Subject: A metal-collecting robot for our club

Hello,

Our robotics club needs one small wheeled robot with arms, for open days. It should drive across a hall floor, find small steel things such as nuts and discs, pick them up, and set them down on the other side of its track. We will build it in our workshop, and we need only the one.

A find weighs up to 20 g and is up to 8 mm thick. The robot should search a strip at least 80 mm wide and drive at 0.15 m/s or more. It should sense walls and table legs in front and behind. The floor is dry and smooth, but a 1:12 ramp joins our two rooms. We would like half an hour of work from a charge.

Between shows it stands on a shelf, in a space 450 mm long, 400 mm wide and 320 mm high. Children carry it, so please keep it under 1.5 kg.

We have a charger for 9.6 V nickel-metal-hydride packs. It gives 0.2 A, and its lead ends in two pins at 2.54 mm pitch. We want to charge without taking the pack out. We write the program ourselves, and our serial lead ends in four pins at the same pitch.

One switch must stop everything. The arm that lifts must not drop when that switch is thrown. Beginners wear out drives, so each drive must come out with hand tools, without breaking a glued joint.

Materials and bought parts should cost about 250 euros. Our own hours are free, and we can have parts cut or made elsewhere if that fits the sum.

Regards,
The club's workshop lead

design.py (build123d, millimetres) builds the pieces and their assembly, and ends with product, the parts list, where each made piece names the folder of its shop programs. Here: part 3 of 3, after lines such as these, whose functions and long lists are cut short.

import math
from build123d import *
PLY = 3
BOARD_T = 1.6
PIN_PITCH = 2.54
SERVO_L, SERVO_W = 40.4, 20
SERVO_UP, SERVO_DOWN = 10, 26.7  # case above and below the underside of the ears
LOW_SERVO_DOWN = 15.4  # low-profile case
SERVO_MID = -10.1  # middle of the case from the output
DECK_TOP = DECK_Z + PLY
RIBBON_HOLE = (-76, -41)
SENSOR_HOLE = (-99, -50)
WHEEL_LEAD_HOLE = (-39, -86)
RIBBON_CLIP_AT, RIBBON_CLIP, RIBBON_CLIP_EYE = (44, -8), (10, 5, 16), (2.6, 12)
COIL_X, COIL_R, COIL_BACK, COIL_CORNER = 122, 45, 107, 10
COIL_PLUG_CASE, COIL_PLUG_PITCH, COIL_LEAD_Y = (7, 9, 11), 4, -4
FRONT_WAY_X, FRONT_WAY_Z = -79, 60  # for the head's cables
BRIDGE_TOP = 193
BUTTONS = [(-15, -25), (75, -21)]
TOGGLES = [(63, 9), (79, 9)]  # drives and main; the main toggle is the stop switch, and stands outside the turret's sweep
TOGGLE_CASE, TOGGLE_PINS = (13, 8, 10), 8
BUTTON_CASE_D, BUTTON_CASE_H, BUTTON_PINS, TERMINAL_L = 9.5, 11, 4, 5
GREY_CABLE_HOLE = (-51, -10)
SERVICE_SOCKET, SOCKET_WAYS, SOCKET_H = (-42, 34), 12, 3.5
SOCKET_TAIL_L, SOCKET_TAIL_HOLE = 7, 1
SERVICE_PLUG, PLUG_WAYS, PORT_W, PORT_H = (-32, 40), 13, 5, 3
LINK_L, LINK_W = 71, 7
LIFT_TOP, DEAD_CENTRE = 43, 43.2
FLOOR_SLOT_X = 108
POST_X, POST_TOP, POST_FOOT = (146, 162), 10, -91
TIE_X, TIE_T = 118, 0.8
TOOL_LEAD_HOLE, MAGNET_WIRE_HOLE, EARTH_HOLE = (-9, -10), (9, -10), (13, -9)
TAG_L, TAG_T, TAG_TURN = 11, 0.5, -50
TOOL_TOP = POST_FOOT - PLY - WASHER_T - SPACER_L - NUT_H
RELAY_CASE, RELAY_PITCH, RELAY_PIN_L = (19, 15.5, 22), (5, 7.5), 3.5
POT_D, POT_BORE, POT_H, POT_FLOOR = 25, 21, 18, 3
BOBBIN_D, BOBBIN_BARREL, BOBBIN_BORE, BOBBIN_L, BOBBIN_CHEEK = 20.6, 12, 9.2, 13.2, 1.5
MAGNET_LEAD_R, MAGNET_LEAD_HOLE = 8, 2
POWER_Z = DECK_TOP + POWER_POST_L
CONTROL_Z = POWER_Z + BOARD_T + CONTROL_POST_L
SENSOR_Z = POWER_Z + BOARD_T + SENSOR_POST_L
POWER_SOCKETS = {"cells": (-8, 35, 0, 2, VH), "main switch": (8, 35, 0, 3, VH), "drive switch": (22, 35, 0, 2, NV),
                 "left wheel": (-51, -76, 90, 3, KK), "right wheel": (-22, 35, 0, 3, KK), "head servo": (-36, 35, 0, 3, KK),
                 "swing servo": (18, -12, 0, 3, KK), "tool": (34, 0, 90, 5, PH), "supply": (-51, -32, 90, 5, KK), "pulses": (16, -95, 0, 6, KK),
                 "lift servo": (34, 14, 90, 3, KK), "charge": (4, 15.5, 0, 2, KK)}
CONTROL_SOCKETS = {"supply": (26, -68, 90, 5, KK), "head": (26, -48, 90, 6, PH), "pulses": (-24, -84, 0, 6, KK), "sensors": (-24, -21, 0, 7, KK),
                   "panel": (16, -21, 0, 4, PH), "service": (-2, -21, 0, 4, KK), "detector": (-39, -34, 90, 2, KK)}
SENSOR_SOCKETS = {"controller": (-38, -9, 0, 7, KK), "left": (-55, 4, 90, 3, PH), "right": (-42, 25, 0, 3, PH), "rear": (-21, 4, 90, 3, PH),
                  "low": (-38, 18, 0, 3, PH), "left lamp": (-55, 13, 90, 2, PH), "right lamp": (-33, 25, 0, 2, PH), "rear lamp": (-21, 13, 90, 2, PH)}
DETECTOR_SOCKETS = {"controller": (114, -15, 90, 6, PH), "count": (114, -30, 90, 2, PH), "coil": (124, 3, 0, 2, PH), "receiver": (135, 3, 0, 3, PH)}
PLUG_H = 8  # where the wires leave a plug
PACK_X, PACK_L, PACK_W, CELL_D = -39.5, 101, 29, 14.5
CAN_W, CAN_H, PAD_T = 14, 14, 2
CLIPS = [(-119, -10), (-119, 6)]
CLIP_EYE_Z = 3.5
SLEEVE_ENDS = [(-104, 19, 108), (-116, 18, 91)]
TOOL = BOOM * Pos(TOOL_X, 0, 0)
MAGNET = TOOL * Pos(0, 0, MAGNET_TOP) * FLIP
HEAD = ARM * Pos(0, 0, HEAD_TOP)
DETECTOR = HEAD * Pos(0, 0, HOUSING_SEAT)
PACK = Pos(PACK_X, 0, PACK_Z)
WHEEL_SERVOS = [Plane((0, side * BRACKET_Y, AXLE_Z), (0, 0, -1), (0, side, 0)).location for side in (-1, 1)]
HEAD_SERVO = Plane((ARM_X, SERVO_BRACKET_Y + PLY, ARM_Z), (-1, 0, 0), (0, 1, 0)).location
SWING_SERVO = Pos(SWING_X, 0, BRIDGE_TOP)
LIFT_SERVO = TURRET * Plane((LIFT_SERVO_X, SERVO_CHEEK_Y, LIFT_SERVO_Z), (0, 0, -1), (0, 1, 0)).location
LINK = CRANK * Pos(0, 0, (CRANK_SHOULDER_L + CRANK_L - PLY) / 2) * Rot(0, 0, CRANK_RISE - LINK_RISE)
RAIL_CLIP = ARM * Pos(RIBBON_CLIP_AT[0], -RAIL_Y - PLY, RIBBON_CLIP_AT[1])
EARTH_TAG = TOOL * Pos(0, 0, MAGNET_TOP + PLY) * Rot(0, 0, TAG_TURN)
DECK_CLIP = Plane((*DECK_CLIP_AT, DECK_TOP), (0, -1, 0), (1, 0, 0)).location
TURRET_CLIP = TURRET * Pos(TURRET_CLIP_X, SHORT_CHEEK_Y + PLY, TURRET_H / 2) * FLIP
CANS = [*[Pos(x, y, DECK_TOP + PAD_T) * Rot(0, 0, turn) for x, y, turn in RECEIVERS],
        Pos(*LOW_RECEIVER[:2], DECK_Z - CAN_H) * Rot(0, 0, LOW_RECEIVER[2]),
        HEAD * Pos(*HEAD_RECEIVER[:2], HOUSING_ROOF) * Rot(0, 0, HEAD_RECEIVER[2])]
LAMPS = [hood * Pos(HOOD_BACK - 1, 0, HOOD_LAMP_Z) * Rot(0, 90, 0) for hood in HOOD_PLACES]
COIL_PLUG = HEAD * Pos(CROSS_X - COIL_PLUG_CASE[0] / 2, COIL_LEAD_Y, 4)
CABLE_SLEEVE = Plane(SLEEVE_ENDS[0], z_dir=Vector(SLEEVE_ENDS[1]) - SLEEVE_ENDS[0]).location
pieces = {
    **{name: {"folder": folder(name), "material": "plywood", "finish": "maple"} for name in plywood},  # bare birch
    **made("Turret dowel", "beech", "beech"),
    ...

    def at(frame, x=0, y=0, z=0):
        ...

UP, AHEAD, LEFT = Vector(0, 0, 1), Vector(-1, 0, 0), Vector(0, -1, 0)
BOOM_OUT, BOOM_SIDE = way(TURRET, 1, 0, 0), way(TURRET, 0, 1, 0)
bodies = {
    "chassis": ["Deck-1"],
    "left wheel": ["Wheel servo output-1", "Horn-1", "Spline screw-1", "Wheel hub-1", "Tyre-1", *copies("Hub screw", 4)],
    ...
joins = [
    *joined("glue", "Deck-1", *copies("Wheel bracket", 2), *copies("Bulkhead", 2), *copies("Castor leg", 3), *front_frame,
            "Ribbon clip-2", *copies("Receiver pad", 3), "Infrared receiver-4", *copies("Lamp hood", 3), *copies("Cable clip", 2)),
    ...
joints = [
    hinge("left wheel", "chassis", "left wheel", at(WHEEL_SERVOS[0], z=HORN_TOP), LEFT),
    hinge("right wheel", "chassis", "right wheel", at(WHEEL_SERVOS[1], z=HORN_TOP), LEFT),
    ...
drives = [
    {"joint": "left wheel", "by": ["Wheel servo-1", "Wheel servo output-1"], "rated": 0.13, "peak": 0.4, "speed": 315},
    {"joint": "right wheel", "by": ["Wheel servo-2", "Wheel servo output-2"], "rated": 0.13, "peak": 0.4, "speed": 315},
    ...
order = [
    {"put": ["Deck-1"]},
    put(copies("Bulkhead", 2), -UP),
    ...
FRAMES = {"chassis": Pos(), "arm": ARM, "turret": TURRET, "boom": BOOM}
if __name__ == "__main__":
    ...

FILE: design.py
    BOARDS = {"power": ("chassis", Pos(0, 0, POWER_Z), POWER_SOCKETS), "control": ("chassis", Pos(0, 0, CONTROL_Z), CONTROL_SOCKETS),
              "sensor": ("chassis", Pos(0, 0, SENSOR_Z), SENSOR_SOCKETS), "detector": ("arm", DETECTOR, DETECTOR_SOCKETS)}

    def via(body, *points):
        """Stations of a cable, in the coordinates of the body that carries them."""
        return [(body, at(FRAMES[body], *p)) for p in points]

    def out_of(body, frame, *points):
        return [(body, at(frame, *p)) for p in points]

    def terminals(body, frame, count, pitch, *points):
        """The way out from each of a row of terminals, which stand along the frame's y."""
        return [out_of(body, frame * Pos(0, (k - (count - 1) / 2) * pitch, 0), *points) for k in range(count)]

    def plug(board, socket):
        body, frame, sockets = BOARDS[board]
        x, y, turn, ways, pitch = sockets[socket]
        return terminals(body, frame * Pos(x, y, BOARD_T) * Rot(0, 0, turn - 90), ways, pitch, (0, 0, 0), (0, 0, PLUG_H + 2))

    def grommet(body, servo, down=SERVO_DOWN):
        return terminals(body, servo, 3, 1.3, *[(SERVO_MID + SERVO_L / 2 + x, 0, 4 - down) for x in (1.5, 4)])

    def can_pins(k, body="chassis"):
        return terminals(body, CANS[k], 3, PIN_PITCH, *[(-CAN_W / 2 - x, 0, CAN_H / 2) for x in (3, 7)])

    def lamp_pins(k):
        return terminals("chassis", LAMPS[k] * Rot(0, 0, 90), 2, PIN_PITCH, (0, 0, -4), (0, 0, -7))

    def switch_pins(place, turn, pitch, case_h):
        return terminals("chassis", Pos(*place, BRIDGE_TOP - PLY) * Rot(0, 0, turn), 2, pitch, *[(0, 0, -case_h - TERMINAL_L - z) for z in (0, 4)])

    def relay_pins(row):
        """Row 0 is the coil and row 1 takes the supply. The magnet hangs on row 3, which row 2, the rest contacts, feeds crosswise."""
        tips = TOOL * Pos((row - 1.5) * RELAY_PITCH[0], 0, TOOL_TOP + RELAY_CASE[2] + RELAY_PIN_L)
        return terminals("boom", tips, 2, RELAY_PITCH[1], (0, 0, 0), (0, 0, 4.5))

    def through_clip(body, clip, count, pitch, *along):
        return terminals(body, clip * Pos(0, -RIBBON_CLIP[1] / 2) * Rot(-90, 0, 0), count, pitch, *[(x, 0, 0) for x in along])

    def spliced(first, second):
        return [a + b for a, b in zip(first, second)]

    def headings(stations):
        points = [p for _, p in stations]
        legs = [(b - a).normalized() for a, b in zip(points, points[1:])]
        return [(a + b).normalized() for a, b in zip(legs[:1] + legs, legs + legs[-1:])]

    def wire(colour, stations, d=1.2):
        return {"d": d, "finish": f"{colour} plastic", "through": [[body, p, h] for (body, p), h in zip(stations, headings(stations))]}

    def cores(start, stations, pitch):
        """The cores of a flat cable, side by side from their terminals on."""
        count, rows = len(start), []
        across = start[-1][-1][1] - start[0][-1][1]
        for (body, p), heading in zip(stations, headings([start[count // 2][-1], *stations])[1:]):
            across = (across - heading * across.dot(heading)).normalized()
            rows.append([(body, p + across * pitch * (k - (count - 1) / 2)) for k in range(count)])
        return [first + list(core) for first, core in zip(start, zip(*rows))]

    def lead(colours, start, stations, end, d=1.2):
        return [wire(colour, core + last[::-1], d) for colour, core, last in zip(colours, cores(start, stations, d), end)]

    RED, ORANGE, YELLOW, GREEN, BLUE, BROWN = "#a02410", "#e07a18", "#dcc040", "#1f5c3c", "#1c3858", "#4a2410"
    WHITE, GREY, BLACK = "#dfe4d6", "#8c9484", "#141410"
    SERVO_LEAD, RIBBON_D, THIN_D, SUPPLY_D = [BROWN, RED, ORANGE], 1.7, 0.9, 1.8

    head_trunk = cores(plug("control", "head"), via(
        "chassis", (21, -53, 163), (5, -61, 170), (-21, -62, 170), (-39, -61, 164), (-56, -56, 151), (-68, -47, 125), (*RIBBON_HOLE, 92),
        (*RIBBON_HOLE, 76), (FRONT_WAY_X, -37, 61), *[(FRONT_WAY_X, y, FRONT_WAY_Z) for y in (-22, 24)], (-85, 40, 55), (-98, 50, 44))
        + via("arm", (16, -50, 2)), RIBBON_D)
    head_clip = through_clip("arm", RAIL_CLIP, 6, RIBBON_D, -12, -6, 6, 12)
    head_ends = cores(plug("detector", "controller"), via("arm", (108, -17, 43), (103, -22, 34)), RIBBON_D)
    head_arches = [via("arm", (76, -44, 3), (86, -44, 17), (96, -41, 26)), via("arm", (72, -44, 5), (81, -44, 24), (92, -42, 38)),
                   *[via("arm", (85, -44, -2 - 2 * k), (98, -43, 8 - 2 * k), (102 + k / 2, -34 + 2 * k, 20 - 2 * k)) for k in range(4)]]
    # The boom ribbon is clipped to the deck and to the turret. The free loop between the clips is the slack for the half turn: it rises
    # outside the tail's sweep, and is 40 mm longer than its way round the turret and over the bridge's edge at the far end of the swing.
    boom_trunk = spliced(cores(plug("power", "tool") + plug("power", "lift servo"), via("chassis", (44, 9, 144), (56, 16, 128), (66, 17, 100)), 1.4),
                         through_clip("chassis", DECK_CLIP, 8, 1.4, -11, -6, 6, 11))
    boom_trunk = cores(boom_trunk, via("chassis", (72, -34, 98), (78, -60, 148), (84, -68, 174), (87, -56, 194))
                       + via("turret", (7, 50, 15), (-2, 33, 13)), 1.4)
    tool_trunk = spliced(boom_trunk[:5], through_clip("turret", TURRET_CLIP, 8, 1.4, -6, 6))
    tool_run = via("turret", (25, 23, 19)) + via(
        "boom", (6, 17, 23), (16, 5, 26), (30, 0, 24), (48, 0, 15), (62, 0, 9), (88, 0, 8), (102, 0, 6), (FLOOR_SLOT_X, 0, 0), (114, -2, -13),
        (130, -11, -29), (132, -12, -51), (137, -11, -72)) + out_of("boom", TOOL, *[(*TOOL_LEAD_HOLE, POST_FOOT + z) for z in (4, -7)])
    tool_earth = (via("turret", (22, 26, 14), (18, 31, 22), (0, 27, 29), (-17, 18, 37), (-21, -2, 45), (-24, -21, 43), (-33, -28, 35), (-29, -26, 29),
                      (-15, -13, 28), (11, 11, 28), (20, 18, 28))
                  + via("boom", (9, 16, 21), (29, 10, 19), (44, 5, 16), (58, 5, 11), (90, 5, 9), (TIE_X, 3, 12), (132, 4, 18), (141, 17, 18), (150, 29, 10),
                        (159, 33, 2), (166, 24, -6), (166, 8, -12), (158, 0, -30), (160, 0, -62), (165, -5, -76))
                  + out_of("boom", TOOL, *[(*EARTH_HOLE, POST_FOOT + z) for z in (4, -6)], (13, -9, TOOL_TOP + 36),
                           *[(MAGNET_WIRE_HOLE[0] + 0.8, MAGNET_WIRE_HOLE[1] - 0.8, TOOL_TOP + z) for z in (8, -8)])
                  + out_of("boom", EARTH_TAG, (TAG_L - 1, 0, 10), (TAG_L - 1, 0, TAG_T)))
    cell_leads = terminals("chassis", PACK * Rot(0, 0, 90), 2, 4, *[(PACK_L / 2 + x, 0, 0) for x in (0, 4)])
    drive_toggle, main_toggle = [switch_pins(place, 0, TOGGLE_PINS, TOGGLE_CASE[2]) for place in TOGGLES]
    service_pins = terminals("chassis", Pos(*SERVICE_SOCKET, BRIDGE_TOP) * Pos((SOCKET_WAYS - 4) / 2 * PIN_PITCH, 0) * Rot(0, 0, -90), 4, PIN_PITCH,
                             *[(0, 0, -SOCKET_TAIL_L - z) for z in (0, 5)])
    charge_pins = terminals("chassis", Pos(*SERVICE_PLUG, BRIDGE_TOP + PORT_H / 2) * Pos((PLUG_WAYS - 2) / 2 * PIN_PITCH, -PORT_W / 2) * Rot(0, 0, -90),
                            2, PIN_PITCH, (0, 0, 0), (3, 0, 0.5))

    # Rails: 9.6 V from the NiMH pack through the 5 A fuse and the main toggle, which is the stop switch and cuts everything; 6 V, 5 A from
    # the step-down converter behind the drive toggle, which is left off for work on the bench; 5 V, 0.15 A for boards and sensors from a
    # low-dropout regulator behind a diode and a reservoir capacitor. With both wheels pulling and one arm servo stalled (4.5 A at 6 V) the
    # pack's 0.3 ohm leave 8.5 V, and 6.6 V when it is flat; the converter needs 6.5 V and the regulator 5.6 V. The controller moves one
    # arm joint at a time; it reads a third of the pack's voltage, and stops when that rests at 8 V. The white port charges at 0.2 A,
    # through a resettable fuse and a blocking diode.
    # Wheel servos (1 A at stall), head, swing and lift servos (2 A): 6 V through a resettable fuse each and a pulse from the power board,
    # by their own three-core leads; the lift servo's runs with the boom ribbon. Each servo holds its own H-bridge and potentiometer;
    # none has a brake, so a boom that is stopped below its top sinks to the floor at the robot's side.
    # Magnet (0.32 A, on only while it carries) and reversing relay (0.06 A), which lets a find go: one resettable 0.75 A fuse, and a
    # transistor and diode each on the power board, by four cores of the boom ribbon. The relay's pins are sleeved after soldering.
    # A thin dark wire from the same plug ties the magnet's iron to ground.
    # Rim receivers and infrared lamps (0.06 A): sensor board, by the grey leads. Head receiver, search coil and find lamp: detector board,
    # by the head ribbon; the coil's count returns by the grey pair. Start and reset buttons, service port: controller board.
    # The leads end in crimp housings that fit the boards' keyed sockets; these are not drawn
    cables = [
        *lead([RED, BLACK], cell_leads, via("chassis", (-33, 60, 42), (-21, 53, 46), (-15, 39, 49), (-3, 36, 56), (0, 37, 68), (1, 46, 75), (0, 52, 88), (-4, 49, 128), (-6, 42, 140)),
              plug("power", "cells"), SUPPLY_D),
        *lead([RED] * 2, drive_toggle, via("chassis", (60, 12, 162), (45, 28, 152), (25, 35, 146)), plug("power", "drive switch"), SUPPLY_D),
        *lead([RED] * 2, main_toggle, via("chassis", (75, 14, 160), (50, 36, 155), (16, 38, 149)), plug("power", "main switch")[::2], SUPPLY_D),
        *lead(SERVO_LEAD, grommet("chassis", WHEEL_SERVOS[0]), via(
            "chassis", (-8, -46, 17), (-20, -55, 22), (-29, -63, 34), (-34, -74, 56), (*WHEEL_LEAD_HOLE, 76), (*WHEEL_LEAD_HOLE, 85), (-34, -94, 91), (-26, -106, 88),
            (-34, -115, 87), (-47, -111, 87), (-47, -97, 89), (-35, -96, 95), (-32, -84, 94), (-46, -78, 94), (-62, -80, 110), (-63, -78, 134),
            (-57, -76, 141)), plug("power", "left wheel")),
        *lead(SERVO_LEAD, grommet("chassis", WHEEL_SERVOS[1]), via(
            "chassis", (-7, 46, 17), (-15, 50, 28), (-15, 52, 62), (-8, 52, 78), (-8, 52, 88), (-19, 49, 128), (-22, 42, 140)), plug("power", "right wheel")),
        *lead(SERVO_LEAD, grommet("chassis", HEAD_SERVO), via(
            "chassis", (-117, -2, 30), (-110, -4, 40), (-75, -6, 52), (-57, -6, 60), (-34, -1, 64), (-17, 0, 65), (-10, 18, 72), (-5, 46, 74), (-4, 56, 86),
            (-28, 50, 126), (-35, 42, 140)), plug("power", "head servo")),
        *lead(SERVO_LEAD, grommet("chassis", SWING_SERVO), via(
            "chassis", (36, -4, 168), (44, -36, 172), (42, -74, 168), (36, -80, 160), (44, -79, 138), (52, -76, 112), (57, -76, 92), (56, -60, 90),
            (50, -40, 112), (44, -24, 140), (26, -13, 144)), plug("power", "swing servo")),
        *lead([WHITE, BROWN, RED, ORANGE, YELLOW], plug("power", "supply"), via(
            "chassis", (-54, -40, 148), (-54, -59, 161), (-45, -80, 172), (-25, -90, 178), (-4, -88, 176), (16, -76, 167)), plug("control", "supply"), RIBBON_D),
        *lead([RED, ORANGE, YELLOW, GREEN, BLUE, WHITE], plug("control", "pulses"), via(
            "chassis", (-25, -91, 162), (-16, -101, 166), (-3, -108, 161), (10, -111, 152), (17, -104, 143)), plug("power", "pulses"), RIBBON_D),
        *[wire(colour, trunk + clip + arch + end[::-1], RIBBON_D)
          for colour, trunk, clip, arch, end in zip((RED, GREEN, ORANGE, YELLOW, BLUE, WHITE), head_trunk, head_clip, head_arches, head_ends)],
        *lead([WHITE, YELLOW, ORANGE, RED], tool_trunk[:4], tool_run, relay_pins(0) + relay_pins(1), 1.4),
        *lead(SERVO_LEAD, boom_trunk[5:], via("turret", (-10, 24, 8), (-20, 16, 3), (-27, 7, -4), (-31, -3, -6), (-34, -13, -6), (-37, -19, -2)),
              grommet("turret", LIFT_SERVO, LOW_SERVO_DOWN)),
        wire(BLACK, tool_trunk[4] + tool_earth),
        *[wire(colour, rest + out_of("boom", TOOL, (RELAY_PITCH[0], 0, TOOL_TOP + z)) + worked[::-1], 0.7)
          for colour, z, rest, worked in zip((WHITE, RED), (32, 34), relay_pins(2), relay_pins(3)[::-1])],
        *lead([WHITE, RED], relay_pins(3), out_of("boom", TOOL, *[(x, y, TOOL_TOP + z) for x, y, z in ((13, -9, 26), (*MAGNET_WIRE_HOLE, 5), (*MAGNET_WIRE_HOLE, -6))]),
              terminals("boom", MAGNET * Pos(MAGNET_LEAD_R, 0, 0), 2, 0.9, (0, 0, POT_FLOOR + BOBBIN_CHEEK), (0, 0, -10)), 0.7),
        *lead([GREY] * 7, plug("control", "sensors"), via("chassis", (-28, -19, 163), (-35, -13, 166)), plug("sensor", "controller")),
        *lead([GREY, GREEN, BLACK], plug("sensor", "left"), via(
            "chassis", (-56, -4, 172), (-56, -26, 168), (-63, -39, 162), (-74, -52, 135), (-70, -68, 104)), can_pins(0), RIBBON_D),
        *lead([WHITE, GREY], plug("sensor", "left lamp"), via(
            "chassis", (-59, -4, 175), (-60, -28, 171), (-67, -39, 164), (-78, -46, 135), (-70, -51, 104)), lamp_pins(0), RIBBON_D),
        *lead([GREY] * 3, plug("sensor", "right"), via("chassis", (-45, 34, 166), (-60, 52, 140), (-66, 68, 102)), can_pins(1), THIN_D),
        *lead([GREY] * 2, plug("sensor", "right lamp"), via("chassis", (-41, 34, 166), (-62, 46, 140), (-76, 54, 102)), lamp_pins(1), THIN_D),
        *lead([GREY] * 3, plug("sensor", "rear"), via(
            "chassis", (-21, -4, 172), (-23, -23, 178), (-27, -57, 184), (-31, -83, 184), (-33, -100, 176), (-33, -105, 156), (-30, -104, 126), (-23, -99, 94),
            (-10, -108, 86), (4, -114, 85), (22, -110, 85), (40, -102, 85), (49, -88, 85), (72, -66, 86), (100, -40, 87), (104, -10, 91)), can_pins(2), THIN_D),
        *lead([GREY] * 2, plug("sensor", "rear lamp"), via(
            "chassis", (-12, 19, 165), (20, 49, 150), (70, 53, 104), (100, 42, 94), (107, 25, 94)), lamp_pins(2), THIN_D),
        *lead([GREY] * 3, plug("sensor", "low"), via(
            "chassis", (-46, 28, 167), (-62, 40, 150), (-80, 42, 104), (-89, 26, 87), (-88, 4, 86), (-94, -26, 87), (-98, -43, 90), (*SENSOR_HOLE, 82),
            (-94, -54, 72), (-82, -58, 72)), can_pins(3), THIN_D),

        *lead([GREY] * 2, plug("control", "detector"), via(
            "chassis", (-47, -20, 176), (*GREY_CABLE_HOLE, 187), (*GREY_CABLE_HOLE, 195), (-60, -9, 204), (-72, -3, 199), (-79, 3, 182), (-88, 12, 150),
            *[at(CABLE_SLEEVE, z=z) for z in (-8, 0, math.dist(*SLEEVE_ENDS) - 2, math.dist(*SLEEVE_ENDS) + 1)],
            *[(x, y + dy, DECK_TOP + CLIP_EYE_Z) for (x, y), dy in zip(CLIPS[::-1], (4, -4))], (-116, -34, 85), (-115, -52, 85), (-118, -55, 76), (-108, -40, 64),
            (-106, 0, 56)) + via("arm", (30, -26, 14), (48, -28, 9), (55, -31, -3), (56, -42, -5), (61, -49, -3), (72, -50, -4), (100, -46, 6), (106, -38, 30), (109, -33, 42)),
            plug("detector", "count")),
        *[core for (x, y), pins in zip(BUTTONS, (slice(2), slice(2, 4)))
          for core in lead([YELLOW, BLACK], switch_pins((x, y), -90, BUTTON_PINS, BUTTON_CASE_H), via("chassis", ((x + 16) / 2, -25, 162)),
                           plug("control", "panel")[pins])],
        *lead([GREY] * 4, service_pins, via("chassis", (-29, 37, 172), (-22, 32, 165), (-12, 25, 168), (-7, 10, 163), (-3, -12, 160)),
              plug("control", "service")),
        *lead([BLACK, RED], charge_pins, via("chassis", (-17, 30, 196), (-16, 25, 192), (-13, 23, 178), (0, 17, 150)), plug("power", "charge")),
        *lead([ORANGE, BROWN], terminals("arm", HEAD * Pos(COIL_BACK, COIL_LEAD_Y), 2, COIL_PLUG_PITCH, (0, 0, -PLY * 1.5), (-2, 0, -PLY)),
              out_of("arm", HEAD, (COIL_BACK - 2.5, COIL_LEAD_Y, 0)), terminals("arm", COIL_PLUG, 2, COIL_PLUG_PITCH, (-1, 0, 0), (-1, 0, -2)), 0.6),
        *lead([ORANGE, YELLOW], terminals("arm", COIL_PLUG, 2, COIL_PLUG_PITCH, (0, 0, 7), (0, 0, 16)), via("arm", (107, 4, 24), (110, 10, 42), (119, 7, 46)),
              plug("detector", "coil")),
        *lead([WHITE, YELLOW, ORANGE], can_pins(4, "arm"), via("arm", (116, 6, 45), (122, 0, 51), (132, 1, 47)), plug("detector", "receiver")),
    ]

    product = {
        "name": "Lothar, a plywood metal-collecting robot",
        "yearly": 1,
        "pieces": pieces,
        "bodies": bodies,
        "joins": joins,
        "joints": joints,
        "loops": [{"between": ["link", "boom"], "at": at(LINK, LINK_L), "axis": -BOOM_SIDE}],
        "drives": drives,
        "tools": [{"on": "Magnet pot-1", "at": at(MAGNET, z=POT_H), "payload_kg": 0.02}],
        "rolls": {"along": AHEAD, "wheels": [["left wheel", "Tyre-1"], ["right wheel", "Tyre-2"], ["front castor", "Castor ball-1"]]},
        "cables": cables,
        "order": order,
        # It searches with the head low and stops with the coil over the find, 237 mm ahead of the axle and 60 beyond the fork. It lifts
        # the head, turns 27 degrees to the right on the spot and rolls 92 mm, which brings the find under the tool at swing -60, beside
        # the fork; 5 % on both timed moves is 7 mm, within the magnet's face. It sets down on its other side.
        "show": [
            {"move": {"head lift": -5}, "seconds": 0.2},
            {"move": {"boom lift": LIFT_TOP, "roll": 200}, "seconds": 1.1},
            {"light": True, "seconds": 0.3},
            {"move": {"head lift": 30}, "seconds": 0.6},
            {"move": {"boom swing": -60, "roll": 292}, "seconds": 1},
            {"move": {"boom lift": -2}, "seconds": 1},
            {"move": {"boom lift": LIFT_TOP}, "seconds": 1},
            {"move": {"head lift": 0}, "seconds": 0.5},
            {"move": {"boom swing": -170}, "seconds": 1.9},
            {"move": {"boom lift": 2}, "seconds": 0.9},
        ],
        "spec": {"grams": 1300, "volts": 9.6},
    }
